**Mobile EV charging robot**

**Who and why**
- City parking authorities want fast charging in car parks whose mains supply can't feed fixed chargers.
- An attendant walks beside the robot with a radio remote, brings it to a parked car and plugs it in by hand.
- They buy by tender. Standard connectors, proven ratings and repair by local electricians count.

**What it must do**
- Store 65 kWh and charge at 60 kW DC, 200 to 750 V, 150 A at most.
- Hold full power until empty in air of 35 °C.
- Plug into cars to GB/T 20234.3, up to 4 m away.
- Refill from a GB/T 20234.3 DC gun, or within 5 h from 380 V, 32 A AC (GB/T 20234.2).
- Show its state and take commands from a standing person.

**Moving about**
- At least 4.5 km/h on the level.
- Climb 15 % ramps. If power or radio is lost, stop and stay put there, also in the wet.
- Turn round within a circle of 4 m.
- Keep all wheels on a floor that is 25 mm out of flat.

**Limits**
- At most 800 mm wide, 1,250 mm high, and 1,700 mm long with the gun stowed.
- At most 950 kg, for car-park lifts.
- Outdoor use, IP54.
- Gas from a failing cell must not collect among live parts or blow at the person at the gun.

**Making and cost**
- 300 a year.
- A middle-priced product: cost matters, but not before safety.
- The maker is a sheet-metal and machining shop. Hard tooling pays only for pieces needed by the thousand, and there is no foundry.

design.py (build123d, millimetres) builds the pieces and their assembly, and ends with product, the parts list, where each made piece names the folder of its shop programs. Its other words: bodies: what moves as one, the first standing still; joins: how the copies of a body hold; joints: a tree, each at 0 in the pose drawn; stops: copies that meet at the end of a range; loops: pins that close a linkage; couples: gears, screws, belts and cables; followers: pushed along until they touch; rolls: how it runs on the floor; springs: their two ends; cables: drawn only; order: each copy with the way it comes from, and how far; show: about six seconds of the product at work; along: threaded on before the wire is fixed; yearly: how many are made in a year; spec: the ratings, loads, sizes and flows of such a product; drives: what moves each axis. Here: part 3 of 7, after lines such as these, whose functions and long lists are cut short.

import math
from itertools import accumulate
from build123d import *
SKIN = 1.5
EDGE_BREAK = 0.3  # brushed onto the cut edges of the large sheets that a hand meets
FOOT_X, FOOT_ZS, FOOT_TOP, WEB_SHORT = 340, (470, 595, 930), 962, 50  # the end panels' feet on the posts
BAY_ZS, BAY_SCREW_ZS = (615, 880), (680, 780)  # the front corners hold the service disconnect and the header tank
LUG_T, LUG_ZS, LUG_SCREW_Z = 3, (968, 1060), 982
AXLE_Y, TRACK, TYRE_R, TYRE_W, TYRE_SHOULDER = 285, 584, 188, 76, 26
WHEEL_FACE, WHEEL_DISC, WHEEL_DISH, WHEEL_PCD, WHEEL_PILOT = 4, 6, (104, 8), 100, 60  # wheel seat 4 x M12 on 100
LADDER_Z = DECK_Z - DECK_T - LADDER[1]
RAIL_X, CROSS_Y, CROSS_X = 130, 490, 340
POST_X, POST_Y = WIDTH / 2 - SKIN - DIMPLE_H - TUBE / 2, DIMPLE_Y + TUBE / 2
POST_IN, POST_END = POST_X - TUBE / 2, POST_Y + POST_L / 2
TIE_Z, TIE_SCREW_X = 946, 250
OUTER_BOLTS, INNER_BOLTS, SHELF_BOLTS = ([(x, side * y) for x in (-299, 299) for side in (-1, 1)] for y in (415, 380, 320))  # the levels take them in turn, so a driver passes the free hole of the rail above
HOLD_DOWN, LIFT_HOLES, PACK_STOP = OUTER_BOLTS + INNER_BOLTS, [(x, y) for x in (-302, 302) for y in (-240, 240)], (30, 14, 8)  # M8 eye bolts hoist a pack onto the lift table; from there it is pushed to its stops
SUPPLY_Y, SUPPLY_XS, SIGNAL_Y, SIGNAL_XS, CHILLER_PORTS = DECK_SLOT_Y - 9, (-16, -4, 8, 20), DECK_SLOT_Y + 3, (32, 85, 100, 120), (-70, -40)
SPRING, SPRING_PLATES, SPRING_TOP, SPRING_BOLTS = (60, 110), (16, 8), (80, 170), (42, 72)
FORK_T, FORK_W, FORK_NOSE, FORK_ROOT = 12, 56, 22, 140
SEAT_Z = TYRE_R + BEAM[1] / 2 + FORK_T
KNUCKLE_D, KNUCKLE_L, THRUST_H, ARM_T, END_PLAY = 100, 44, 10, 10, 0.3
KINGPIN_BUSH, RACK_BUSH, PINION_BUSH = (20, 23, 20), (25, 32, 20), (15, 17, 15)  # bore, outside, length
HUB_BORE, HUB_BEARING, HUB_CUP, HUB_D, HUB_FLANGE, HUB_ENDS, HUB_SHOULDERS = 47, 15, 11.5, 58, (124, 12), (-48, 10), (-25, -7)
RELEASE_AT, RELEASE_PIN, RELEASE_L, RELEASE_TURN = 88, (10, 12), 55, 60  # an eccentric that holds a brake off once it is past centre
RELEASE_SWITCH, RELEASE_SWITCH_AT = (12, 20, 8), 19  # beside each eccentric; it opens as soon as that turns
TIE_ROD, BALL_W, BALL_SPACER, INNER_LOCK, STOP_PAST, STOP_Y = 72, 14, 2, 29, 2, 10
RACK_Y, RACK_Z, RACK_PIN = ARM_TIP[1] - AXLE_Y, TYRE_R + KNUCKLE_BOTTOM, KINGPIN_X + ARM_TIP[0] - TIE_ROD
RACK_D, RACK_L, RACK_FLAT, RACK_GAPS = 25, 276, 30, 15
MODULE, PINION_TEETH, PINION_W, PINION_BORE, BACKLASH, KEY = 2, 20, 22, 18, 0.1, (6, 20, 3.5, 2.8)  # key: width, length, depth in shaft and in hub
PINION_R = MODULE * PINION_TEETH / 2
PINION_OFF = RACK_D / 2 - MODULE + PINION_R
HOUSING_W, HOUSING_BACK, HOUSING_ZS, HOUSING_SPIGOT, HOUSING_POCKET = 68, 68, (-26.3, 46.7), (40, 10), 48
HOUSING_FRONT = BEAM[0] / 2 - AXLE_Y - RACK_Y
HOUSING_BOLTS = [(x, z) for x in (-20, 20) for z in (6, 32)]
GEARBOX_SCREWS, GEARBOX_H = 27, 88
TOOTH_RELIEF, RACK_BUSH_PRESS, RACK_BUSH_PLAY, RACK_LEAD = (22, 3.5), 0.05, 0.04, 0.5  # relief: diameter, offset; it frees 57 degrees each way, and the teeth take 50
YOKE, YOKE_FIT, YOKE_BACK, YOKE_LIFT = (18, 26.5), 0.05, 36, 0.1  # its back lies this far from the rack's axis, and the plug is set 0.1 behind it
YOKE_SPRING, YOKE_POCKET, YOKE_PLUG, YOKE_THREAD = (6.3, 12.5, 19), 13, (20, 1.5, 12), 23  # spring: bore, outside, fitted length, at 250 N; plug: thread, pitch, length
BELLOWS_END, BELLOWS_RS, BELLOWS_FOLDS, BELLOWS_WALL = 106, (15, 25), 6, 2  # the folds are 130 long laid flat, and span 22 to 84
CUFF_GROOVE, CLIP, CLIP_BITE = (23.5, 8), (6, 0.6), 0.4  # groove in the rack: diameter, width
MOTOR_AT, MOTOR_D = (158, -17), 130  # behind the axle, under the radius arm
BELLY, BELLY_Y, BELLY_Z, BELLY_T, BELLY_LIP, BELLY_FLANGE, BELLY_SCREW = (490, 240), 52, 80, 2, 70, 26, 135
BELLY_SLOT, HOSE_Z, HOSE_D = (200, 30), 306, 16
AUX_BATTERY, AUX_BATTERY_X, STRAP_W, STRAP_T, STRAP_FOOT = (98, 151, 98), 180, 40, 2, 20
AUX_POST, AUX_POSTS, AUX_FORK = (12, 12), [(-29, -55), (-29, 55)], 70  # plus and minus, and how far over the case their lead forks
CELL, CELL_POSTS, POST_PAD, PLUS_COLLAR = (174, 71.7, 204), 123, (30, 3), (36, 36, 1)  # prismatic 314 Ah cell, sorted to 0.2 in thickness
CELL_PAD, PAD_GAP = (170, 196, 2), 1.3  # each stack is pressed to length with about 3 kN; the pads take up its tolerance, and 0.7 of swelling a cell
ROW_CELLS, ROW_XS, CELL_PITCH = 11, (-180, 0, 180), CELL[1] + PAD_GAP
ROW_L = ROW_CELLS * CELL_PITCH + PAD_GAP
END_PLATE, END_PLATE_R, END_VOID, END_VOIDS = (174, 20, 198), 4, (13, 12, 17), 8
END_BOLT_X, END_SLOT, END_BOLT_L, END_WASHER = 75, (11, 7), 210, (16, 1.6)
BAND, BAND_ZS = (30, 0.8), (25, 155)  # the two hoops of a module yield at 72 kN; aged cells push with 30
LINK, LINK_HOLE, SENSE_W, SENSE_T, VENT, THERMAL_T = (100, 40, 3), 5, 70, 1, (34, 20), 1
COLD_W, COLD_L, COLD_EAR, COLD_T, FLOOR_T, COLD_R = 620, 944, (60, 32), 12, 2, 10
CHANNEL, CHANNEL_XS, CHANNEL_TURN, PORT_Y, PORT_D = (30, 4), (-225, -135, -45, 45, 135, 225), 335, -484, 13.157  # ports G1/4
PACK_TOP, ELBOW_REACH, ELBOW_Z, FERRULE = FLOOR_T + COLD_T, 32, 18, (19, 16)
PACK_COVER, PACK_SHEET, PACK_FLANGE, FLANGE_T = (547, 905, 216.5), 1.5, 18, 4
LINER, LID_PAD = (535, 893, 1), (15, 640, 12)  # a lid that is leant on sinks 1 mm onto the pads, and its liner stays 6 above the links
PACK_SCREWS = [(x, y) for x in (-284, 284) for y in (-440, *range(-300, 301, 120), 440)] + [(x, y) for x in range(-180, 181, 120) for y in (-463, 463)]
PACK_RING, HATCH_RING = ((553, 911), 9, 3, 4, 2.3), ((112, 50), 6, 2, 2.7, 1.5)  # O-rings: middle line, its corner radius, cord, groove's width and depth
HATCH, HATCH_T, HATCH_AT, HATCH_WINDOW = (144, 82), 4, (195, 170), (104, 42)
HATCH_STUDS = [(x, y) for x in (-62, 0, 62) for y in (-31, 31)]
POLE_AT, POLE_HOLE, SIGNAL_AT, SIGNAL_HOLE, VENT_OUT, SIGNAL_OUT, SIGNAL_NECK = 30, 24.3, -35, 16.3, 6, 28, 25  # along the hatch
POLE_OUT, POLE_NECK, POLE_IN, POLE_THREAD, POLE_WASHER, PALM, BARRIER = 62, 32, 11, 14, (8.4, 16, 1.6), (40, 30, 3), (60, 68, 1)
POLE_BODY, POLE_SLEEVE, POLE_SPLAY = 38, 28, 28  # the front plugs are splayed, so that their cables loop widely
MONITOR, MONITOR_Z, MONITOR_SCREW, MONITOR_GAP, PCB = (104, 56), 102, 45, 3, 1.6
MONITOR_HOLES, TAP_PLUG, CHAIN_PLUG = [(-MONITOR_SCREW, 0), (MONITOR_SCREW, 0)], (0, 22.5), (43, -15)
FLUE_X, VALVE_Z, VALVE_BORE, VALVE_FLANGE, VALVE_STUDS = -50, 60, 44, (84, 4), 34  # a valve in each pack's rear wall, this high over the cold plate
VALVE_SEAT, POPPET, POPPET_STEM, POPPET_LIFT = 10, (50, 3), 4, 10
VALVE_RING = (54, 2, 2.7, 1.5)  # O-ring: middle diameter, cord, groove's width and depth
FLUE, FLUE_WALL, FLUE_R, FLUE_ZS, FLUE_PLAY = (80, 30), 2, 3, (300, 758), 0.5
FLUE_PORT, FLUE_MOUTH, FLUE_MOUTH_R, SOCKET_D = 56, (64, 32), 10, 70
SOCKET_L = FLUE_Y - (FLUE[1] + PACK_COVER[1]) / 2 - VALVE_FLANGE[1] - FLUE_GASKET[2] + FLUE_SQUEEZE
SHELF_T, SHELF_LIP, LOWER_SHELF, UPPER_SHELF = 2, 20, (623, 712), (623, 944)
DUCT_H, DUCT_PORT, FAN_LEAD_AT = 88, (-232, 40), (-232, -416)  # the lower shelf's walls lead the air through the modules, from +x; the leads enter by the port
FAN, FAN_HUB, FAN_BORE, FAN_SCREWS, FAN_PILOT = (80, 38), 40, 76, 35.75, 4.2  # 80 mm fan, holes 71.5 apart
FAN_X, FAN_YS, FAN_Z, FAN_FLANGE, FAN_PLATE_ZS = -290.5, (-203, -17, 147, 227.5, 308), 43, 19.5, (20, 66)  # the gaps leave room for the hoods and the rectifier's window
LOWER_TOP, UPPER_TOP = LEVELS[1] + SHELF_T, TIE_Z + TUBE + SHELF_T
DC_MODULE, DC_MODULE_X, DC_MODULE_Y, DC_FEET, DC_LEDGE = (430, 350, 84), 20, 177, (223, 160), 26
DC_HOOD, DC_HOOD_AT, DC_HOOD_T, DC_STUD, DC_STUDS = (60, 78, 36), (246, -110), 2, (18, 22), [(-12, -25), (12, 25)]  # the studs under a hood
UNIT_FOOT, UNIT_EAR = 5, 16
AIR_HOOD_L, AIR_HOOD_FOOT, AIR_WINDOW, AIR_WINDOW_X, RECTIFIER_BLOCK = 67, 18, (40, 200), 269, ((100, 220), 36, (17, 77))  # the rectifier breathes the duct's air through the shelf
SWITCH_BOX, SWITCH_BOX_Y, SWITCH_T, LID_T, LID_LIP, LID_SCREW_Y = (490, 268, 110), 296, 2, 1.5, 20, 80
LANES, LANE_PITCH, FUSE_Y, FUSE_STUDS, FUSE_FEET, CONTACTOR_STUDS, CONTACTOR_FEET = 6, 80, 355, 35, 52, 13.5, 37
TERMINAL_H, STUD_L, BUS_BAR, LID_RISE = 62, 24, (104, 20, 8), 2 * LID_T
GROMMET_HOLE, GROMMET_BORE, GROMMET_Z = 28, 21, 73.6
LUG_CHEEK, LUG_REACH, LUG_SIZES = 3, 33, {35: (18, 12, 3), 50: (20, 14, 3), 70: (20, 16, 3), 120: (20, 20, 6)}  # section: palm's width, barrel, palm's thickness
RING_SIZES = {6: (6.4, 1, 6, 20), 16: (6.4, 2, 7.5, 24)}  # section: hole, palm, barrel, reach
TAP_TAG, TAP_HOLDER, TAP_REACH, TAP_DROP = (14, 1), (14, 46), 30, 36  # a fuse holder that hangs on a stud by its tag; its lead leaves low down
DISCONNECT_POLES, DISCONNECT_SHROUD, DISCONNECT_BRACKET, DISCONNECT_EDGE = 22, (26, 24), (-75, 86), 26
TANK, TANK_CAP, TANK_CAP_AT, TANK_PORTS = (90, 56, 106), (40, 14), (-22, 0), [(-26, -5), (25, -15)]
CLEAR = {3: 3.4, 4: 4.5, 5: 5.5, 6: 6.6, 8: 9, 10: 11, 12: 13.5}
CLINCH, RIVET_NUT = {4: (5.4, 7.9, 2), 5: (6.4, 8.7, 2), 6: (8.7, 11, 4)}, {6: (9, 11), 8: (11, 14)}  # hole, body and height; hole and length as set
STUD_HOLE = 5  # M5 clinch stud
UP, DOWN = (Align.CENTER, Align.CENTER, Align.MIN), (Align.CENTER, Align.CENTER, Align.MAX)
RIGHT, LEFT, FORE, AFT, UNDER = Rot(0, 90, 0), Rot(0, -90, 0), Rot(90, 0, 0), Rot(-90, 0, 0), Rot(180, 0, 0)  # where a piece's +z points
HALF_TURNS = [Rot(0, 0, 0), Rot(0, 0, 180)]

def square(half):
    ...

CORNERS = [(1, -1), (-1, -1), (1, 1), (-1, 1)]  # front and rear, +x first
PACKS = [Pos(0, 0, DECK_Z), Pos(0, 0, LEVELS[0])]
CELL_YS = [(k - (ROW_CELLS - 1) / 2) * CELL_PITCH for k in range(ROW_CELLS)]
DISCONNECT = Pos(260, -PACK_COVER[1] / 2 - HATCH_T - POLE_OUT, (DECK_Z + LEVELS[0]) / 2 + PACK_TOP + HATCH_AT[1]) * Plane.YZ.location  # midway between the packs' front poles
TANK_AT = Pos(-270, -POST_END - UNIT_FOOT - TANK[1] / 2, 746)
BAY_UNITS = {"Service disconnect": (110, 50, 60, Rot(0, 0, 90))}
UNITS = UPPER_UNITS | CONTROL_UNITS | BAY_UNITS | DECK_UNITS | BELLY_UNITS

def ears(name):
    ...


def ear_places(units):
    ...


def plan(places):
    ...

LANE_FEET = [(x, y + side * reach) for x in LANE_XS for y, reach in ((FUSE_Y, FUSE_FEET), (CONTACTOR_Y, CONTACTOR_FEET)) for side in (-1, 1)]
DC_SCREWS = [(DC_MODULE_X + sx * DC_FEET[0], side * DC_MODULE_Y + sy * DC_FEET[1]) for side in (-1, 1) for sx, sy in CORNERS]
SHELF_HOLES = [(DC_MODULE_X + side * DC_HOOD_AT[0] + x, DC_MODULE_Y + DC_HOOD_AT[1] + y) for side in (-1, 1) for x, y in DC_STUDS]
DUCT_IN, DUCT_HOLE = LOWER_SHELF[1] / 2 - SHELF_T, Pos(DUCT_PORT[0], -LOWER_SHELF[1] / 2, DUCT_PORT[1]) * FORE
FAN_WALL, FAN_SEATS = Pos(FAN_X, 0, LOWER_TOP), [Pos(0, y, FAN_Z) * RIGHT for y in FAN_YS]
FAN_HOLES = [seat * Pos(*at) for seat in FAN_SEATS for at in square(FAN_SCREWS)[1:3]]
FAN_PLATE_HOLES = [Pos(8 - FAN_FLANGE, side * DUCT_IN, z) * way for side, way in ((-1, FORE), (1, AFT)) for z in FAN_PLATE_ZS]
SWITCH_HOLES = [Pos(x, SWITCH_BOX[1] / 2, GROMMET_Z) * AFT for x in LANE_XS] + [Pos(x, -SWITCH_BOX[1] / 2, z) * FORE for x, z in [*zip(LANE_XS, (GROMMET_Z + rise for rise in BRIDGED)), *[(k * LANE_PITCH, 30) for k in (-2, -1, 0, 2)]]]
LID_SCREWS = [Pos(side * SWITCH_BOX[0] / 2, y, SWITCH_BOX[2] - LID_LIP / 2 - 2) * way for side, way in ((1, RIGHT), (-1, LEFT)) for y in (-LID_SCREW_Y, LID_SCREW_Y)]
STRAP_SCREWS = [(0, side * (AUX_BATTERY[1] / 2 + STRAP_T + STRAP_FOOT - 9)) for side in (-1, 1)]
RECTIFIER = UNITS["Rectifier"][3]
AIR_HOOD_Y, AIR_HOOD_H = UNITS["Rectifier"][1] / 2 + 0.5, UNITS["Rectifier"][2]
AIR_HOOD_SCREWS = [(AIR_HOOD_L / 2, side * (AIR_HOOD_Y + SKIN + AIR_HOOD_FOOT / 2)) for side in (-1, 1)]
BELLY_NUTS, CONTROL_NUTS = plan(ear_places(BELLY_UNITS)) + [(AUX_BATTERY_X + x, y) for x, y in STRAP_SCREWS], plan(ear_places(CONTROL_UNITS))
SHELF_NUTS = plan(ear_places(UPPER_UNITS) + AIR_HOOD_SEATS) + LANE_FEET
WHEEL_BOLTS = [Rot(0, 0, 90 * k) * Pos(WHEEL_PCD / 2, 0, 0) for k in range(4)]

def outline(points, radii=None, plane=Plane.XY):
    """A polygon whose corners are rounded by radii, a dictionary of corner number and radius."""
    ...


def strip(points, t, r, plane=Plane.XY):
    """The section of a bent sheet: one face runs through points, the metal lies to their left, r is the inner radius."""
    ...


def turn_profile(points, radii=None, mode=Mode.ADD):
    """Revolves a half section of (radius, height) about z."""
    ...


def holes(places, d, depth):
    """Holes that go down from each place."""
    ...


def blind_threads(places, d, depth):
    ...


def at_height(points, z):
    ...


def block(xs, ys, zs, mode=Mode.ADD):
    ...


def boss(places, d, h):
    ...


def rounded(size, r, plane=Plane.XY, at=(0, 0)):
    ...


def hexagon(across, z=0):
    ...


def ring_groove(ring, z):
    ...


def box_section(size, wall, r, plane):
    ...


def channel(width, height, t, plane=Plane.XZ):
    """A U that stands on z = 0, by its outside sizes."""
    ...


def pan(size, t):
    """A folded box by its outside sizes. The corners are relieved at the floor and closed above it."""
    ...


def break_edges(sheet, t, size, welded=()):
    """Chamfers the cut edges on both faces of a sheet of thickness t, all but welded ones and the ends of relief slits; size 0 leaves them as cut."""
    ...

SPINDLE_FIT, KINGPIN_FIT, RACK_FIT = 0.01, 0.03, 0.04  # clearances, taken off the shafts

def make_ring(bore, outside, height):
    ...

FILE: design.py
def make_hub_cap():
    r = HUB_BORE / 2 + 0.08  # over size, to be driven in
    with BuildPart() as cap:
        turn_profile([(r - 1, -4.5), (r - 0.4, -4.5), (r, -3.5), (r, 0), (r + 2, 0), (r + 2, 1.5), (r, 1.5), (r, 18), (0, 18), (0, 17), (r - 1, 17)], {7: 4, 10: 3})
    return cap.part


# ---- Steering ----
FLANK = math.tan(math.radians(20))


def make_rack():
    """Along x; its teeth point to +y."""
    pitch, line, r = math.pi * MODULE, PINION_OFF - PINION_R, (RACK_D - RACK_FIT) / 2
    half = lambda height: pitch / 4 + BACKLASH / 2 + height * FLANK
    root, tip, groove = -1.25 * MODULE, 1.5 * MODULE, make_ring(CUFF_GROOVE[0], 2 * RACK_D, CUFF_GROOVE[1])
    with BuildPart() as rack:
        with Locations(RIGHT):
            Cylinder(r, RACK_L)
        chamfer(rack.edges().filter_by(GeomType.CIRCLE), 1)
        with Locations(*[way * Pos(0, 0, BELLOWS_END - CUFF_GROOVE[1]) for way in (RIGHT, LEFT)]):
            add(groove, mode=Mode.SUBTRACT)
        with BuildSketch():
            with GridLocations(pitch, 1, RACK_GAPS, 1):
                Polygon((-half(root), line + root), (half(root), line + root), (half(tip), line + tip), (-half(tip), line + tip), align=None)
        extrude(amount=r, both=True, mode=Mode.SUBTRACT)
        for side in (-1, 1):
            block((side * (RACK_L / 2 - RACK_FLAT), side * RACK_L), (-RACK_D, RACK_D), (0, RACK_D), Mode.SUBTRACT)
        holes([(-RACK_PIN, 0), (RACK_PIN, 0)], 10, RACK_D)
    return rack.part


def rack_bush_profile():
    """The outside and the bore, each from the end that goes in first."""
    (bore, outside, length), lead = RACK_BUSH, RACK_LEAD
    r, seat = (bore + RACK_BUSH_PLAY) / 2, (outside + RACK_BUSH_PRESS) / 2
    return [(seat - lead, 0), (seat, lead), (seat, length)], [(r + lead, 0), (r, lead), (r, length)]


def make_rack_bush():
    """Greased bronze. It bears on the rack's plain back and sides; the teeth pass through the relief at +y, by which the press mandrel clocks it."""
    outside, bore = rack_bush_profile()
    with BuildPart() as bush:
        turn_profile(outside + bore[::-1])
        holes([(0, TOOTH_RELIEF[1], RACK_BUSH[2])], TOOTH_RELIEF[0], RACK_BUSH[2])
    return bush.part


def yoke_profile():
    r = (YOKE[0] - YOKE_FIT) / 2
    return [(r - RACK_LEAD, 0), (r, RACK_LEAD), (r, YOKE[1])]


def make_rack_yoke():
    """Its saddle presses the rack into mesh, and follows its wear."""
    with BuildPart() as yoke:
        turn_profile([(0, 0), *yoke_profile(), (0, YOKE[1])])
        holes([UNDER], YOKE_POCKET, YOKE_SPRING[2] - YOKE_LIFT)
        with Locations(Pos(0, 0, YOKE_BACK) * RIGHT):
            Cylinder((RACK_D - RACK_FIT) / 2, RACK_D, mode=Mode.SUBTRACT)
    return yoke.part


def make_yoke_plug():
    d, _, length = YOKE_PLUG
    with BuildPart() as screw:
        turn_profile([*shank(d, length), (0, 0)])
        extrude(hexagon(d / 2), -length / 2, mode=Mode.SUBTRACT)
    return screw.part


def make_pinion():
    base, root, tip = PINION_R * math.cos(math.atan(FLANK)), PINION_R - 1.25 * MODULE, PINION_R + MODULE
    involute = lambda r: math.tan(math.acos(base / r)) - math.acos(base / r)
    half = lambda r: math.degrees((math.pi * MODULE / 2 - BACKLASH) / (2 * PINION_R) + involute(PINION_R) - involute(max(r, base)))
    polar = lambda r, angle: Vector(r, 0).rotate(Axis.Z, angle)
    radii = [base + (tip - base) * k / 4 for k in range(5)]
    with BuildPart() as pinion:
        with BuildSketch():
            with BuildLine():
                for k in range(PINION_TEETH):
                    at, following = 360 * k / PINION_TEETH, 360 * (k + 1) / PINION_TEETH
                    for side in (-1, 1):
                        Line(polar(root, at + side * (half(base) + 0.4)), polar(base, at + side * half(base)))
                        Spline(*[polar(r, at + side * half(r)) for r in radii])
                    RadiusArc(polar(tip, at - half(tip)), polar(tip, at + half(tip)), -tip)
                    RadiusArc(polar(root, at + half(base) + 0.4), polar(root, following - half(base) - 0.4), -root)
            make_face()
            Circle(PINION_BORE / 2, mode=Mode.SUBTRACT)
            Rectangle(PINION_BORE / 2 + KEY[3], KEY[0], align=(Align.MIN, Align.CENTER), mode=Mode.SUBTRACT)
        extrude(amount=PINION_W / 2, both=True)
    return pinion.part


POCKET_Z = -PINION_W / 2 - END_PLAY
HOUSING_THREAD, GEARBOX_THREAD = 18, 14
YOKE_CORE = (YOKE_PLUG[0] - YOKE_PLUG[1], YOKE_THREAD + 2 * YOKE_PLUG[1])

def make_rack_housing():
    """The rack runs along x through the origin."""
    (low, high), (spigot, reach) = HOUSING_ZS, HOUSING_SPIGOT
    with BuildPart() as housing:
        block((-HOUSING_W / 2, HOUSING_W / 2), (HOUSING_FRONT, HOUSING_BACK), HOUSING_ZS)
        with Locations(RIGHT):
            Cylinder(spigot / 2, HOUSING_W + 2 * reach)
            Cylinder(RACK_BUSH[1] / 2, HOUSING_W + 2 * reach, mode=Mode.SUBTRACT)
        holes([(0, PINION_OFF, high)], HOUSING_POCKET, high - POCKET_Z)
        holes([(0, PINION_OFF, high)], PINION_BUSH[1], high - low)
        blind_threads([(x, PINION_OFF + y, high) for x, y in square(GEARBOX_SCREWS)], 6, GEARBOX_THREAD)
        blind_threads([Pos(x, HOUSING_FRONT, z) * FORE for x, z in HOUSING_BOLTS], 8, HOUSING_THREAD)
        for d, depth in ((YOKE[0], -HOUSING_FRONT), YOKE_CORE, (YOKE_PLUG[0], YOKE_THREAD)):
            holes([Pos(0, HOUSING_FRONT, 0) * FORE], d, depth)
    return housing.part


def make_steering_motor():
    """Worm box, servo and angle sensor; the output stands on z, the servo points to -y."""
    worm = Pos(40, 0, 55) * AFT
    with BuildPart() as motor:
        extrude(rounded((HOUSING_W, 72), 5), GEARBOX_H)
        boss([(0, 0, GEARBOX_H)], 44, 12)
        with Locations(worm):
            Cylinder(22, 80)
        extrude(rounded((60, 60), 8, Plane(worm * Pos(0, 0, -40))), -112)
        boss([worm * Pos(0, 0, -180)], 54, 28)
        holes([(0, 0, 60)], 22.1, 60)
        holes([(0, 0, 60)], 60, 30)
        holes(at_height(square(GEARBOX_SCREWS), GEARBOX_H), CLEAR[6], GEARBOX_H)
    return motor.part


def make_steering_shaft():
    """The worm wheel and its shaft, from the pinion's middle."""
    wheel, end = HOUSING_ZS[1] + 30.1, PINION_BUSH[0] / 2 - 0.02
    with BuildPart() as shaft:
        turn_profile([(0, HOUSING_ZS[0]), (end - 0.5, HOUSING_ZS[0]), (end, HOUSING_ZS[0] + 1), (end, -PINION_W / 2), (PINION_BORE / 2, -PINION_W / 2), (PINION_BORE / 2, PINION_W / 2), (11, PINION_W / 2), (11, wheel), (29, wheel), (29, wheel + 29.8), (0, wheel + 29.8)])
        with BuildSketch(Plane.YZ.offset(PINION_BORE / 2 - KEY[2])):
            SlotOverall(KEY[1], KEY[0], rotation=90)
        extrude(amount=KEY[0], mode=Mode.SUBTRACT)
    return shaft.part


def make_key():
    with BuildPart() as key:
        with BuildSketch():
            SlotOverall(KEY[1], KEY[0])
        extrude(amount=KEY[0])
        chamfer(key.edges().filter_by(Plane.XY), 0.3)
    return key.part


def make_bellows():
    length, spigot, r = BELLOWS_END - HOUSING_W / 2, HOUSING_SPIGOT[0] / 2, CUFF_GROOVE[0] / 2
    first, last, flanks = HOUSING_SPIGOT[1] + 1, length - CUFF_GROOVE[1], 2 * BELLOWS_FOLDS
    inside = [(spigot, 0), (spigot, first)] + [(BELLOWS_RS[k % 2], first + (last - first) * k / flanks) for k in range(1, flanks)] + [(r, last), (r, length)]
    with BuildPart() as bellows:
        turn_profile(inside + [(radius + BELLOWS_WALL, z) for radius, z in inside[::-1]])
    return bellows.part


def make_ear_clamp(seat):
    """Pinched shut on a cuff that lies on a seat of this diameter; the ear stands at +y."""
    (width, t), r = CLIP, seat / 2 + BELLOWS_WALL - CLIP_BITE
    with BuildPart() as clamp:
        Cylinder(r + t, width)
        block((-3.5, 3.5), (0, r + 3.5), (-width / 2, width / 2))
        Cylinder(r, width, mode=Mode.SUBTRACT)
    return clamp.part


def make_rod_end_male():
    with BuildPart() as end:
        Cylinder(14, 10.5)
        boss([Pos(11, 0, 0) * RIGHT], 10, 37)
        Sphere(9.55, mode=Mode.SUBTRACT)
    return end.part


def make_rod_end_female():
    with BuildPart() as end:
        Cylinder(13, 10.5)
        revolve(outline([(-10, 0), (-10, 5), (-18, 7.5), (-43, 7.5), (-43, 0)]), Axis.X)
        with BuildSketch(Plane.YZ.offset(-43)):
            RegularPolygon(8.5, 6, major_radius=False)
        extrude(amount=6.5)
        holes([Pos(-43, 0, 0) * LEFT], 10, 22)
        Sphere(9.55, mode=Mode.SUBTRACT)
    return end.part


def make_rod_end_ball():
    with BuildPart() as ball:
        Sphere(9.52)
        Box(20, 20, BALL_W, mode=Mode.INTERSECT)
        Cylinder(5, BALL_W, mode=Mode.SUBTRACT)
    return ball.part


# ---- Rear axle, bought; x along the axle ----
AXLE_END, MOTOR_XS = 262, (-8, 140, 188, 212)
MOTOR, PARKING_RELEASE = Pos(0, *MOTOR_AT) * RIGHT, Pos(48, 20, MOTOR_XS[2])


def make_transaxle():
    seat = SEAT_Z - TYRE_R
    with BuildPart() as case:
        half = [(0, 92), (30, 92), (55, 60), (70, 27), (AXLE_END - 36, 27), (AXLE_END - 30, 37), (AXLE_END, 37)]
        revolve(outline([(-AXLE_END, 0), *[(-x, r) for x, r in half[:0:-1]], *half[1:], (AXLE_END, 0)]), Axis.X)
        with BuildSketch(Plane.YZ.offset(-62)):
            SlotCenterPoint((MOTOR_AT[0] * 0.65, MOTOR_AT[1] * 0.65), MOTOR_AT, MOTOR_D + 6)
        extrude(amount=62 + MOTOR_XS[0])
        for x in (-RAIL_X, RAIL_X):
            block((x - SPRING[0] / 2, x + SPRING[0] / 2), (-SPRING[1] / 2, SPRING[1] / 2), (seat - FORK_T, seat))
            block((x - 22, x + 22), (-20, 20), (0, seat))
            holes([(x, y, seat) for y in (-SPRING_BOLTS[0], SPRING_BOLTS[0])], CLEAR[10], FORK_T)
        for way in (RIGHT, LEFT):
            holes([way * Pos(0, 0, AXLE_END)], 62, 24)
            holes([way * Pos(0, 0, AXLE_END)], 42, AXLE_END - 46)
            holes([way * Pos(0, 0, AXLE_END)], 30.1, AXLE_END)
            holes([way * Pos(0, 0, 30)], 120, 30)
    return case.part


def make_half_shaft():
    """With its side gear and wheel flange; z from the tyre's middle."""
    (flange, t), inner, pilot = HUB_FLANGE, 12 - TRACK / 2, WHEEL_PILOT / 2 - 0.05
    with BuildPart() as shaft:
        turn_profile([(0, inner), (24, inner), (34, inner + 10), (34, inner + 17.9), (15, inner + 17.9), (15, WHEEL_FACE - t - 6), (22, WHEEL_FACE - t), (flange / 2, WHEEL_FACE - t), (flange / 2, WHEEL_FACE), (pilot, WHEEL_FACE), (pilot, HUB_ENDS[1] - 1), (pilot - 1, HUB_ENDS[1]), (0, HUB_ENDS[1])])
        holes([place * Pos(0, 0, WHEEL_FACE) for place in WHEEL_BOLTS], 12, t)
    return shaft.part


def make_traction_motor():
    start, end = MOTOR_XS[:2]
    with BuildPart() as motor:
        turn_profile([(0, start), (MOTOR_D / 2, start), (MOTOR_D / 2, start + 14), (58, start + 14), (58, end - 12), (MOTOR_D / 2, end - 12), (MOTOR_D / 2, end), (0, end)])
        with Locations((0, 0, start + 14)):
            with PolarLocations(60, 16):
                Box(10, 4, end - start - 26, align=UP)
        block((-78, -50), (-25, 25), (start + 40, start + 90))  # terminal box
    return motor.part


def make_parking_brake():
    with BuildPart() as brake:
        boss([(0, 0, MOTOR_XS[1])], 128, MOTOR_XS[2] - MOTOR_XS[1])
        holes([PARKING_RELEASE], RELEASE_PIN[0] + 0.1, RELEASE_PIN[1])
        with Locations(PARKING_RELEASE * Pos(0, -RELEASE_SWITCH_AT)):
            Box(*RELEASE_SWITCH, align=UP)
    return brake.part


def make_motor_encoder():
    with BuildPart() as encoder:
        boss([(0, 0, MOTOR_XS[2])], 58, MOTOR_XS[3] - MOTOR_XS[2])
    return encoder.part


# ---- Belly ----
def make_belly_tray():
    with BuildPart() as tray:
        pan((BELLY[0], BELLY[1] - 2 * BELLY_T, BELLY_LIP), BELLY_T)
        holes(at_height(BELLY_NUTS, BELLY_T), CLINCH[5][0], BELLY_T)
    return tray.part


def make_belly_hanger(edge=EDGE_BREAK):
    """Hangs from the rails at z = 0; its outer face is y = 0."""
    with BuildPart() as hanger:
        extrude(strip([(-BELLY_FLANGE, -BELLY_T), (0, -BELLY_T), (0, BELLY_Z + BELLY_LIP / 2 - LADDER_Z)], BELLY_T, BELLY_T, Plane.YZ), BELLY[0] / 2 - 3 * BELLY_T, both=True)
        with BuildSketch(Plane.XZ):
            with Locations((0, HOSE_Z - LADDER_Z)):
                SlotOverall(*BELLY_SLOT)
        extrude(amount=-BELLY_T, mode=Mode.SUBTRACT)
        holes([(x, BELLY[1] / 2 - BELLY_SCREW) for x in (-RAIL_X, RAIL_X)], CLEAR[6], BELLY_T)
        break_edges(hanger, BELLY_T, edge)
    return hanger.part


def make_edge_guard():
    """Lines the slot through which hoses and leads enter the belly; the sheet's outer face is z = 0."""
    with BuildPart() as guard:
        for grow, z, height in ((4, 0, 2), (0, -BELLY_T, BELLY_T), (1.2, -BELLY_T - 1, 1), (-4, -BELLY_T - 1, BELLY_T + 3)):
            with BuildSketch(Plane.XY.offset(z)):
                SlotOverall(BELLY_SLOT[0] + grow, BELLY_SLOT[1] + grow)
            extrude(amount=height, mode=Mode.SUBTRACT if grow < 0 else Mode.ADD)
    return guard.part


def make_aux_battery():
    with BuildPart() as battery:
        extrude(rounded(AUX_BATTERY[:2], 4), AUX_BATTERY[2])
        fillet(battery.edges().group_by(Axis.Z)[-1], 3)
        boss(at_height(AUX_POSTS, AUX_BATTERY[2]), *AUX_POST)
    return battery.part


def make_battery_strap():
    x, y, top, foot = AUX_BATTERY[0] / 2 + 0.3, AUX_BATTERY[1] / 2, AUX_BATTERY[2], AUX_BATTERY[1] / 2 + STRAP_T + STRAP_FOOT
    with BuildPart() as strap:
        extrude(strip([(-foot, 0), (-y, 0), (-y, top), (y, top), (y, 0), (foot, 0)], STRAP_T, STRAP_T, Plane.YZ), STRAP_W / 2, both=True)
        extrude(strip([(-x, top - STRAP_FOOT), (-x, top), (x, top), (x, top - STRAP_FOOT)], STRAP_T, STRAP_T, Plane.XZ), STRAP_W / 2, both=True)
        holes(at_height(STRAP_SCREWS, STRAP_T), CLEAR[5], STRAP_T)
    return strap.part


# ---- Battery packs ----
END_BOLTS = [(row + x, side * (ROW_L + END_PLATE[1]) / 2) for row in ROW_XS for side in (-1, 1) for x in (-END_BOLT_X, END_BOLT_X)]
PORTS = [(CHANNEL_XS[0], PORT_Y), (CHANNEL_XS[-1], PORT_Y)]


def cold_outline():
    """Two ears at the front carry the ports."""
    (wide, reach), x, y = COLD_EAR, COLD_W / 2, COLD_L / 2
    front = [(port + side * wide / 2, -y - out) for port, _ in PORTS for side, out in ((-1, 0), (-1, reach), (1, reach), (1, 0))]
    corners = [(-x, -y), *front, (x, -y), (x, y), (-x, y)]
    return outline(corners, dict.fromkeys(range(len(corners)), COLD_R))


def coolant_way():
    """The middle of the channel, from port to port."""
    with BuildLine() as way:
        for k, x in enumerate(CHANNEL_XS):
            Line((x, PORT_Y if k in (0, len(CHANNEL_XS) - 1) else -CHANNEL_TURN), (x, CHANNEL_TURN))
        for k, (a, b) in enumerate(zip(CHANNEL_XS, CHANNEL_XS[1:])):
            CenterArc(((a + b) / 2, CHANNEL_TURN * (-1) ** k), (b - a) / 2, 180 * (k % 2), 180)
    return way.wire()


def make_cold_plate():
    """The coolant's way is milled into its underside, the groove of the cover's O-ring into its top."""
    (width, depth), way = CHANNEL, coolant_way()
    with BuildPart() as plate:
        extrude(cold_outline(), COLD_T)
        with BuildSketch():
            SlotArc(way, width)
        extrude(amount=depth, mode=Mode.SUBTRACT)
        extrude(ring_groove(PACK_RING, COLD_T), -PACK_RING[4], mode=Mode.SUBTRACT)
        for places, d in ((PORTS, PORT_D), (HOLD_DOWN, CLEAR[8]), (LIFT_HOLES, 8), (END_BOLTS, 6), (PACK_SCREWS, 5)):
            holes(at_height(places, COLD_T), d, COLD_T)
    return plate.part


def make_cold_floor():
    with BuildPart() as floor:
        extrude(cold_outline(), FLOOR_T)
        holes(at_height(HOLD_DOWN + LIFT_HOLES, FLOOR_T), CLEAR[8], FLOOR_T)
    return floor.part


def make_coolant_elbow():
    with BuildPart() as elbow:
        turn_profile([(0, -7), (PORT_D / 2, -7), (PORT_D / 2, 0), (7.5, 0), (7.5, 26), (0, 26)], {4: 3})
        extrude(hexagon(17), 6)
        boss([Pos(0, 0, ELBOW_Z) * RIGHT], 11, ELBOW_REACH)
        boss([Pos(ELBOW_REACH, 0, ELBOW_Z) * LEFT], *FERRULE)
        holes([(0, 0, 22)], 7.5, 29)
        holes([Pos(ELBOW_REACH, 0, ELBOW_Z) * RIGHT], 7.5, ELBOW_REACH)
    return elbow.part


def make_thermal_pad():
    with BuildPart() as pad:
        extrude(rounded((CELL[0] - 2, ROW_L - 4), 3), THERMAL_T)
    return pad.part


def make_cell():
    """The plus terminal, at +x, stands on a collar."""
    width, thick, high = CELL
    with BuildPart() as cell:
        extrude(rounded((width, thick), 2), high)
        with Locations((-CELL_POSTS / 2, 0, high), (CELL_POSTS / 2, 0, high)):
            Box(POST_PAD[0], POST_PAD[0], POST_PAD[1], align=UP)
        with Locations((CELL_POSTS / 2, 0, high)):
            Box(*PLUS_COLLAR, align=UP)
        with Locations((0, 0, high)):
            Box(VENT[0] - 6, VENT[1] - 6, 1, align=DOWN, mode=Mode.SUBTRACT)
    return cell.part


def make_cell_pad():
    with BuildPart() as pad:
        Box(*CELL_PAD)
    return pad.part


def end_plate_section():
    with BuildSketch() as section:
        RectangleRounded(*END_PLATE[:2], END_PLATE_R)
        with GridLocations(END_VOID[2], 1, END_VOIDS, 1):
            RectangleRounded(*END_VOID[:2], 2, mode=Mode.SUBTRACT)
        with Locations((-END_BOLT_X, 0), (END_BOLT_X, 0)):
            SlotOverall(*END_SLOT, rotation=90, mode=Mode.SUBTRACT)
    return section.sketch


def make_end_plate():
    """Its outer face is -y."""
    with BuildPart() as plate:
        extrude(end_plate_section(), END_PLATE[2])
        holes([Pos(x, -END_PLATE[1] / 2, MONITOR_Z) * FORE for x in (-MONITOR_SCREW, MONITOR_SCREW)], 3, (END_PLATE[1] - END_VOID[1]) / 2)
    return plate.part


def make_module_band():
    with BuildPart() as band:
        extrude(box_section((END_PLATE[0] + 2 * BAND[1], ROW_L + 2 * END_PLATE[1] + 2 * BAND[1]), BAND[1], END_PLATE_R + BAND[1], Plane.XY), BAND[0])
    return band.part


def make_module_bolt():
    d, t = END_WASHER
    with BuildPart() as bolt:
        add(make_cap_screw(6, END_BOLT_L))
        boss([(0, 0, -t)], d, t)
    return bolt.part


def make_cell_link():
    with BuildPart() as link:
        extrude(rounded(LINK[:2], 4), LINK[2])
        holes([(x, 0, LINK[2]) for x in (-CELL_PITCH / 2, CELL_PITCH / 2)], LINK_HOLE + 0.5, LINK[2])  # the welder's camera finds the terminals through them
    return link.part


def make_sensing_strip():
    """Carries the ribbons of a module's taps and thermistors, and leaves the cells' vents free."""
    with BuildPart() as carrier:
        with BuildSketch():
            RectangleRounded(SENSE_W, ROW_L - 4, 4)
            with Locations(*[(0, y) for y in CELL_YS]):
                SlotOverall(*VENT, mode=Mode.SUBTRACT)
        extrude(amount=SENSE_T)
    return carrier.part


def make_cell_monitor():
    with BuildPart() as board:
        extrude(rounded(MONITOR, 3), PCB)
        holes(at_height(MONITOR_HOLES, PCB), 3.2, PCB)
    return board.part


def make_o_ring(ring):
    """As it lies in its groove, whose top is z = 0, before it is squeezed."""
    size, r, cord, _, depth = ring
    with BuildPart() as seal:
        with BuildSketch(Plane.XZ):
            with Locations((size[0] / 2, cord / 2 - depth)):
                Circle(cord / 2)
        sweep(path=rounded(size, r, Plane.XY.offset(cord / 2 - depth)).wire())
    return seal.part


def make_cover_flange():
    width, length = PACK_COVER[:2]
    with BuildPart() as flange:
        extrude(rounded((width + 2 * PACK_FLANGE, length + 2 * PACK_FLANGE), 6), FLANGE_T)
        extrude(rounded((width - 2 * PACK_SHEET, length - 2 * PACK_SHEET), 2), FLANGE_T, mode=Mode.SUBTRACT)
        holes(at_height(PACK_SCREWS, FLANGE_T), CLEAR[5], FLANGE_T)
    return flange.part


PACK_LID = Pos(0, 0, PACK_TOP + FLANGE_T + PACK_COVER[2]) * UNDER
PACK_ENDS = [turn * Pos(0, -PACK_COVER[1] / 2, PACK_TOP) * FORE * Pos(*HATCH_AT) for turn in HALF_TURNS]
PACK_VALVE = Pos(FLUE_X, PACK_COVER[1] / 2, PACK_TOP + VALVE_Z) * AFT


def make_pack_cover():
    """Drawn open side up. The leads are drawn out through the window of each end, and fitted to its hatch."""
    with BuildPart() as cover:  # its corners are welded shut
        pan(PACK_COVER, PACK_SHEET)
        for end in PACK_ENDS:
            extrude(rounded(HATCH_WINDOW, 4, Plane(PACK_LID.inverse() * end)), -PACK_SHEET, mode=Mode.SUBTRACT)
            holes([PACK_LID.inverse() * end * Pos(*at) for at in HATCH_STUDS], STUD_HOLE, PACK_SHEET)
        valve = PACK_LID.inverse() * PACK_VALVE
        holes([valve], VALVE_BORE, PACK_SHEET)
        holes([valve * Pos(*at) for at in square(VALVE_STUDS)], STUD_HOLE, PACK_SHEET)
    return cover.part


def make_lid_liner():
    """Insulates the lid from links, taps and straps."""
    with BuildPart() as liner:
        extrude(rounded(LINER[:2], 6), LINER[2])
    return liner.part


def make_pack_hatch():
    """Carries a pole and the signal socket or the vent; the groove faces the cover, at z = 0."""
    with BuildPart() as hatch:
        extrude(rounded(HATCH, 6), HATCH_T)
        extrude(ring_groove(HATCH_RING, 0), HATCH_RING[4], mode=Mode.SUBTRACT)
        for places, d in (([(POLE_AT, 0)], POLE_HOLE), ([(SIGNAL_AT, 0)], SIGNAL_HOLE), (HATCH_STUDS, CLEAR[5])):
            holes(at_height(places, HATCH_T), d, HATCH_T)
    return hatch.part


def make_pack_pole():
    """A sealed socket with its angled plug, whose cable leaves along +x; the strap is bolted to its inner end."""
    r, top = POLE_BODY / 2, POLE_OUT + POLE_SLEEVE / 2 + 5
    with BuildPart() as pole:
        turn_profile([(0, -POLE_IN), (12, -POLE_IN), (12, 0), (r, 0), (r, 4), (r - 2, 4), (r - 2, 30), (r, 30), (r, top), (0, top)], {8: 4})
        boss([Pos(0, 0, POLE_OUT) * RIGHT], POLE_SLEEVE, POLE_NECK)
        holes([Pos(0, 0, -POLE_IN) * UNDER], 8, POLE_THREAD)
    return pole.part


def make_strap_palm():
    with BuildPart() as palm:
        extrude(rounded(PALM[:2], 3), PALM[2])
        holes([(0, 0, PALM[2])], CLEAR[8], PALM[2])
    return palm.part


def make_pole_barrier():
    """Keeps strap and bolt off the module's band and end plate."""
    with BuildPart() as barrier:
        extrude(rounded(BARRIER[:2], 4), BARRIER[2])
    return barrier.part


def make_pack_fitting(out):
    with BuildPart() as fitting:
        turn_profile([(0, -9), (8, -9), (8, 0), (11, 0), (11, 4), (9, 4), (9, out), (0, out)])
    return fitting.part


def make_signal_socket():
    """With its angled plug, whose leads leave along -x."""
    with BuildPart() as socket:
        add(make_pack_fitting(SIGNAL_OUT + 10))
        boss([(0, 0, 6)], 21, 11)
        boss([Pos(0, 0, SIGNAL_OUT) * LEFT], 16, SIGNAL_NECK)
    return socket.part


# ---- Emergency degassing ----
FLUE_L = FLUE_ZS[1] - FLUE_ZS[0]
FLUE_PORTS = [Pos(0, -FLUE[1] / 2, (pack * PACK_VALVE).position.Z - FLUE_ZS[0]) * FORE for pack in PACKS]


def make_degassing_valve():
    """Its flange lies on the cover, at z = 0; three arms in the bore carry the poppet's guide."""
    (side, t), (ring, _, width, depth) = VALVE_FLANGE, VALVE_RING
    with BuildPart() as valve:  # the magnet that holds the poppet shut is left off
        extrude(rounded((side, side), 8), t)
        Cylinder(POPPET[0] / 2, VALVE_SEAT, align=UP)
        holes([(0, 0, VALVE_SEAT)], VALVE_BORE, VALVE_SEAT)
        Cylinder(POPPET_STEM / 2 + 3, VALVE_SEAT, align=UP)
        with PolarLocations(VALVE_BORE / 4, 3):
            Box(VALVE_BORE / 2 + 1, 3, t, align=UP)
        holes([(0, 0, VALVE_SEAT)], POPPET_STEM + 0.1, VALVE_SEAT)
        turn_profile([((ring + way * width) / 2, z) for way, z in ((-1, 0), (1, 0), (1, depth), (-1, depth))], mode=Mode.SUBTRACT)
        holes(at_height(square(VALVE_STUDS), t), CLEAR[5], t)
    return valve.part


def make_valve_poppet():
    """Shut, it lies on the seat at z = 0; the collar on its stem ends the lift."""
    (d, t), r, end = POPPET, POPPET_STEM / 2, -VALVE_SEAT - POPPET_LIFT
    with BuildPart() as poppet:  # its sealing lip is left off
        turn_profile([(0, end - 2), (2 * r, end - 2), (2 * r, end), (r, end), (r, 0), (d / 2, 0), (d / 2, t), (0, t)], {6: 2})
    return poppet.part


def make_valve_ring():
    """As it lies in the valve's groove, before it is squeezed."""
    ring, cord, _, depth = VALVE_RING
    with BuildPart() as seal:
        with Locations((0, 0, depth - cord / 2)):
            Torus(ring / 2, cord / 2)
    return seal.part


def flue_mouth(inset=0):
    """The notch at the foot of the flue's front wall, with as much again below the tube's end."""
    return rounded((FLUE_MOUTH[0] - 2 * inset, 2 * (FLUE_MOUTH[1] - inset)), FLUE_MOUTH_R, Plane.XZ.offset(FLUE[1] / 2))


def make_flue():
    """Leads the gas of both packs down through the deck. Its mouth blows forward under the chassis, away from the gun, and drains it."""
    with BuildPart() as flue:
        extrude(box_section(FLUE, FLUE_WALL, FLUE_R, Plane.XY), FLUE_L)
        holes(FLUE_PORTS, FLUE_PORT, FLUE_WALL)
        extrude(flue_mouth(), -FLUE_WALL, mode=Mode.SUBTRACT)
    return flue.part


def make_flue_socket():
    return make_ring(SOCKET_D - 2 * FLUE_WALL, SOCKET_D, SOCKET_L)


def make_flue_cap():
    """Covers half of the tube's wall, and leaves the other half for the weld."""
    with BuildPart() as cap:
        extrude(rounded([size - FLUE_WALL for size in FLUE], FLUE_R - FLUE_WALL / 2), FLUE_WALL)
    return cap.part


# ---- Power electronics and controls ----
def make_lower_shelf():
    width, length = LOWER_SHELF
    with BuildPart() as shelf:
        extrude(channel(length, DUCT_H, SHELF_T, Plane.YZ), width / 2, both=True)
        holes([DUCT_HOLE], GROMMET_HOLE, SHELF_T)
        holes([Pos(FAN_X, 0, SHELF_T) * place * Pos(0, 0, SHELF_T) for place in FAN_PLATE_HOLES], CLEAR[4], SHELF_T)
        holes(at_height(SHELF_BOLTS, SHELF_T), CLEAR[8], SHELF_T)
        holes(at_height(DC_SCREWS, SHELF_T), CLINCH[5][0], SHELF_T)
    return shelf.part


def make_fan_plate():
    """Shuts the duct's exhaust end round the fans, which stand on its face at x = 0; its flanges lie inside the duct's walls."""
    flat = DUCT_IN - 3 * SKIN
    with BuildPart() as plate:
        extrude(strip([(-FAN_FLANGE, -DUCT_IN), (0, -DUCT_IN), (0, DUCT_IN), (-FAN_FLANGE, DUCT_IN)], SKIN, SKIN, Plane.XY.offset(SHELF_T)), DUCT_H - 2 * SHELF_T, dir=(0, 0, 1))
        block((-SKIN, 0), (-flat, flat), (0, UPPER_TOP - SHELF_T - LOWER_TOP - 0.5))
        holes(FAN_SEATS, FAN_BORE, SKIN)
        holes(FAN_HOLES, CLEAR[5], SKIN)
        holes(FAN_PLATE_HOLES, CLINCH[4][0], SKIN)
    return plate.part


def make_exhaust_fan():
    """Blows toward -z."""
    side, depth = FAN
    with BuildPart() as fan:  # its blades are left off
        extrude(rounded((side, side), 4), depth)
        holes([(0, 0, depth)], FAN_BORE, depth)
        Cylinder(FAN_HUB / 2, depth - 2, align=UP)
        with PolarLocations(FAN_BORE / 4, 4):
            Box(FAN_BORE / 2 + 1, 4, 4, align=UP)
        holes(at_height(square(FAN_SCREWS), depth), FAN_PILOT, depth)
    return fan.part


TIE_SCREWS = [(sx * TIE_SCREW_X, sy * POST_Y) for sx, sy in CORNERS]


def make_upper_shelf():
    width, length = UPPER_SHELF
    with BuildPart() as shelf:
        extrude(channel(width, SHELF_LIP, SHELF_T), length / 2, both=True)
        holes(at_height(TIE_SCREWS, SHELF_T), CLEAR[6], SHELF_T)
        holes(at_height(SHELF_NUTS, SHELF_T), CLINCH[5][0], SHELF_T)
        holes(at_height([*SHELF_HOLES, FAN_LEAD_AT], SHELF_T), GROMMET_HOLE, SHELF_T)
        for side in (-1, 1):
            extrude(rounded(AIR_WINDOW, 6, at=(side * AIR_WINDOW_X, RECTIFIER.position.Y)), SHELF_T, mode=Mode.SUBTRACT)
    return shelf.part


def make_air_hood():
    """Joins an end of the rectifier, at x = 0, to a window in the shelf."""
    y, top, foot = AIR_HOOD_Y, AIR_HOOD_H, AIR_HOOD_Y + SKIN + AIR_HOOD_FOOT
    with BuildPart() as hood:
        extrude(strip([(-foot, 0), (-y, 0), (-y, top), (y, top), (y, 0), (foot, 0)], SKIN, SKIN, Plane.YZ), AIR_HOOD_L - SKIN - 0.2, dir=(1, 0, 0))
        block((AIR_HOOD_L - 3 * SKIN, AIR_HOOD_L), (-foot, foot), (top - 2 * SKIN, top + SKIN), Mode.SUBTRACT)
        extrude(strip([(0, top), (AIR_HOOD_L - SKIN, top), (AIR_HOOD_L - SKIN, 0)], SKIN, SKIN, Plane.XZ), y - 2 * SKIN, both=True)
        block((AIR_HOOD_L - SKIN, AIR_HOOD_L), (0.2 - y, y - 0.2), (0, top - 2 * SKIN))
        holes(at_height(AIR_HOOD_SCREWS, SKIN), CLEAR[5], SKIN)
    return hood.part


def make_dc_module():
    """Fans toward +x; input studs at -x, output studs at +x."""
    (length, width, height), (at_x, at_y) = DC_MODULE, DC_HOOD_AT
    with BuildPart() as module:
        Box(*DC_MODULE, align=UP)
        Box(length + 2 * UNIT_EAR, width, UNIT_FOOT, align=UP)
        for side in (-1, 1):
            block((side * length / 2, side * (at_x + DC_HOOD[0] / 2)), (at_y - DC_HOOD[1] / 2, at_y + DC_HOOD[1] / 2), (2 * UNIT_FOOT, DC_LEDGE))
            boss([(side * at_x + x, at_y + y, DC_LEDGE) for x, y in DC_STUDS], *DC_STUD)
        fans = [Pos(length / 2, y, height / 2 + 3) * RIGHT for y in (-10, 62, 134)]
        holes(fans, 68, 14)
        boss([fan * Pos(0, 0, -14) for fan in fans], 30, 12)
        with Locations(*[Pos(-length / 2, y, height / 2 + 3) for y in range(-30, 160, 20)]):
            Box(12, 10, 56, mode=Mode.SUBTRACT)
        holes([(sx * DC_FEET[0], sy * DC_FEET[1], UNIT_FOOT) for sx, sy in CORNERS], CLEAR[5], UNIT_FOOT)
    return module.part

def make_terminal_hood(d, feed=0):
    """Shuts in a pair of studs, and fits their cables closely: two to the other module at -y and, if it is fed, two from above."""
    (width, length, height), t = DC_HOOD, DC_HOOD_T
    with BuildPart() as hood:  # its two captive screws are left off
        extrude(rounded((width, length), 2 * t), height)
        extrude(rounded((width - 2 * t, length - 2 * t), t), height - t, mode=Mode.SUBTRACT)
        holes([Pos(x, -length / 2, DC_STUD[1] / 2) * FORE for x, _ in DC_STUDS], d + 0.4, t)
        if feed:
            holes(at_height(DC_STUDS, height), feed + 0.4, t)
    return hood.part


def make_unit(name, fins=0):
    length, width, height = UNITS[name][:3]
    with BuildPart() as unit:
        extrude(rounded((length, width), 4), height)
        extrude(rounded((length + 2 * UNIT_EAR, width), 4), UNIT_FOOT)
        if fins:
            with Locations((0, 0, height)):
                with GridLocations(1, (width - 10) / fins, 1, fins):
                    Box(length - 16, (width - 10) / fins / 2, 10, align=DOWN, mode=Mode.SUBTRACT)
        holes(at_height(ears(name), UNIT_FOOT), CLEAR[5], UNIT_FOOT)
    return unit.part


def make_round_unit(name):
    length, width, height = UNITS[name][:3]
    with BuildPart() as unit:
        extrude(rounded((length + 2 * UNIT_EAR, width), 6), UNIT_FOOT)
        with Locations(Pos(0, 0, height / 2) * (RIGHT if length > width else Rot(0, 0, 0))):
            Cylinder(width / 2 - 1, length if length > width else height)
        holes(at_height(ears(name), UNIT_FOOT), CLEAR[5], UNIT_FOOT)
    return unit.part


def make_rectifier():
    """Fans toward +x; its terminals lie in a closed block at the back."""
    (length, width, height, _), (xs, deep, zs) = UNITS["Rectifier"], RECTIFIER_BLOCK
    with BuildPart() as rectifier:
        add(make_unit("Rectifier"))
        block(xs, (width / 2, width / 2 + deep), zs)
        fans = [Pos(length / 2, y, height / 2 + 3) * RIGHT for y in (-50, 50)]
        holes(fans, 68, 14)
        boss([fan * Pos(0, 0, -14) for fan in fans], 30, 12)
        with Locations(*[Pos(-length / 2, y, height / 2 + 3) for y in range(-90, 91, 20)]):
            Box(12, 10, 56, mode=Mode.SUBTRACT)
    return rectifier.part


def make_service_disconnect():
    """Socket and fused plug with its handle; the shrouded terminals stand out behind."""
    length, width, height, _ = UNITS["Service disconnect"]
    with BuildPart() as disconnect:  # the plug is drawn in one with its socket
        add(make_unit("Service disconnect"))
        block((12 - length / 2, length / 2 - 12), (-width, width), (height - 26, height - 6), Mode.SUBTRACT)
        boss([Pos(side * DISCONNECT_POLES, 0, 0) * UNDER for side in (-1, 1)], *DISCONNECT_SHROUD)
    return disconnect.part


def make_disconnect_bracket():
    """The disconnect stands on z = 0, with y up; the foot lies on the post's front."""
    foot, reach, (low, high) = -POST_END - DISCONNECT.position.Y, FOOT_X - DISCONNECT.position.X, DISCONNECT_BRACKET
    with BuildPart() as bracket:
        extrude(strip([(-DISCONNECT_EDGE, -LUG_T), (foot, -LUG_T), (foot, reach)], LUG_T, LUG_T, Plane.XZ.offset(-low)), high - low, dir=(0, 1, 0))
        with BuildSketch():
            SlotCenterToCenter(2 * DISCONNECT_POLES, DISCONNECT_SHROUD[0] + 4, rotation=90)
        extrude(amount=-LUG_T, mode=Mode.SUBTRACT)
        holes(plan(ear_places(BAY_UNITS)), CLINCH[5][0], LUG_T)
        holes([Pos(foot, z - DISCONNECT.position.Z, POST_X - DISCONNECT.position.X) * RIGHT for z in BAY_SCREW_ZS], CLEAR[6], LUG_T)
    return bracket.part


def make_header_tank():
    """The top of the coolant's circuit: the return runs through it and leaves its air there. Its flange lies on the post's front."""
    (width, deep, high), at = TANK, TANK_AT.position
    back, ear = -POST_END - at.Y, -FOOT_X - at.X
    with BuildPart() as tank:
        extrude(rounded((width, deep), 8), high)
        block((ear, 8 - width / 2), (back - UNIT_FOOT, back), (BAY_SCREW_ZS[0] - at.Z - 12, high))
        block((ear, width / 2 - 8), (deep / 2, back), (0, high))
        boss([(*TANK_CAP_AT, high)], *TANK_CAP)
        boss([Pos(*port) * UNDER for port in TANK_PORTS], *FERRULE)
        holes([Pos(-POST_X - at.X, back, z - at.Z) * AFT for z in BAY_SCREW_ZS], CLEAR[6], UNIT_FOOT)
    return tank.part


CHILLER_SOCKETS = [(-32, -75), (48, 5)]  # supply and control


def make_chiller():
    length, width, height, place = UNITS["Chiller"]
    with BuildPart() as chiller:
        add(make_unit("Chiller"))
        holes([Pos(0, width / 2, height / 2) * AFT], 170, 20)  # condenser fan
        boss([Pos(0, width / 2 - 20, height / 2) * AFT], 60, 18)
        boss([Pos(-length / 2, place.position.X - x, HOSE_Z - BELLY_Z - BELLY_T) * LEFT for x in CHILLER_PORTS], *FERRULE)
        boss(at_height(CHILLER_SOCKETS, height), 20, 5)
        holes(at_height(CHILLER_SOCKETS, height + 5), 12, 5)
    return chiller.part


def make_switch_box():
    with BuildPart() as box:
        pan(SWITCH_BOX, SWITCH_T)
        holes([(x, y - SWITCH_BOX_Y, SWITCH_T) for x, y in LANE_FEET], CLEAR[5], SWITCH_T)
        holes(SWITCH_HOLES, GROMMET_HOLE, SWITCH_T)
        holes(LID_SCREWS, CLINCH[4][0], SWITCH_T)
    return box.part


def make_switch_lid():
    """Drawn open side up; its two lips lie outside the box."""
    x = SWITCH_BOX[0] / 2 + LID_T
    with BuildPart() as lid:
        extrude(channel(2 * x, LID_LIP + LID_RISE, LID_T), SWITCH_BOX[1] / 2, both=True)
        holes([Pos(x, y, LID_RISE + LID_LIP / 2 + 2) * RIGHT for y in (-LID_SCREW_Y, LID_SCREW_Y)], CLEAR[4], 2 * x)
    return lid.part


def terminal_base(feet, width, studs):
    """The foot and the two M8 terminals of a part in the switch box; they lie along y."""
    extrude(rounded((width, 2 * feet + 14), 5), UNIT_FOOT)
    boss([(0, y, 0) for y in (-studs, studs)], 18, TERMINAL_H)
    boss([(0, y, TERMINAL_H) for y in (-studs, studs)], 8, STUD_L)
    holes([(0, y, UNIT_FOOT) for y in (-feet, feet)], CLEAR[5], UNIT_FOOT)


def make_contactor():
    with BuildPart() as contactor:
        terminal_base(CONTACTOR_FEET, 30, CONTACTOR_STUDS)
        Cylinder(29, TERMINAL_H - 4, align=UP)
    return contactor.part


def fuse_base():
    """Cheeks beside each stud keep the lug from turning."""
    terminal_base(FUSE_FEET, 44, FUSE_STUDS)
    for side, end in CORNERS:
        block((side * 10.2, side * 14), (end * FUSE_STUDS - 9, end * FUSE_STUDS + 9), (0, TERMINAL_H + LUG_CHEEK))


def make_fuse():
    with BuildPart() as fuse:
        fuse_base()
        with Locations(Pos(0, 0, TERMINAL_H - 12) * AFT):
            Cylinder(18, 42)
            Cylinder(7, 2 * FUSE_STUDS)
    return fuse.part


def make_shunt():
    with BuildPart() as shunt:
        fuse_base()
        block((-15, 15), (-FUSE_STUDS, FUSE_STUDS), (TERMINAL_H - 5, TERMINAL_H - 1))
        block((-20, 20), (-20, 20), (UNIT_FOOT, TERMINAL_H - 5))
    return shunt.part


def make_bus_bar():
    with BuildPart() as bar:
        extrude(rounded(BUS_BAR[:2], 4), BUS_BAR[2])
        holes([(x, 0, BUS_BAR[2]) for x in (-LANE_PITCH / 2, LANE_PITCH / 2)], CLEAR[8], BUS_BAR[2])
    return bar.part


def make_cable_lug(section):
    width, barrel, palm = LUG_SIZES[section]
    with BuildPart() as lug:
        extrude(rounded((width, 26), 6, at=(0, 3)), palm)
        boss([Pos(0, 13, barrel / 2 + 0.2) * AFT], barrel, LUG_REACH - 13)
        holes([(0, 0, palm)], 8.4, palm)
    return lug.part


def make_ring_terminal(section):
    hole, palm, barrel, reach = RING_SIZES[section]
    with BuildPart() as lug:
        extrude(rounded((hole + 5.6, 2 * hole + 4), 5, at=(0, -3)), palm)
        boss([Pos(0, -hole - 2, barrel / 2 + 0.2) * FORE], barrel, reach - hole - 2)
        holes([(0, 0, palm)], hole, palm)
    return lug.part


def make_tap_fuse():
    """The stud passes through its tag at the origin, so no thin wire lies ahead of the fuse."""
    (width, t), (d, length) = TAP_TAG, TAP_HOLDER
    with BuildPart() as holder:
        extrude(rounded((TAP_REACH + width / 2, width), 5, at=((TAP_REACH - width / 2) / 2, 0)), t)
        boss([Pos(TAP_REACH, 0, 4) * UNDER], d, length)
        holes([(0, 0, t)], 8.4, t)
    return holder.part


def make_grommet():
    """For a 2 mm wall, whose outer face is z = 0."""
    r, bore = GROMMET_HOLE / 2, GROMMET_BORE / 2
    with BuildPart() as grommet:
        turn_profile([(bore, -4), (r, -4), (r + 1.2, -2), (r, -2), (r, 0), (r + 2.5, 0), (r + 2.5, 2), (bore, 2)])
    return grommet.part
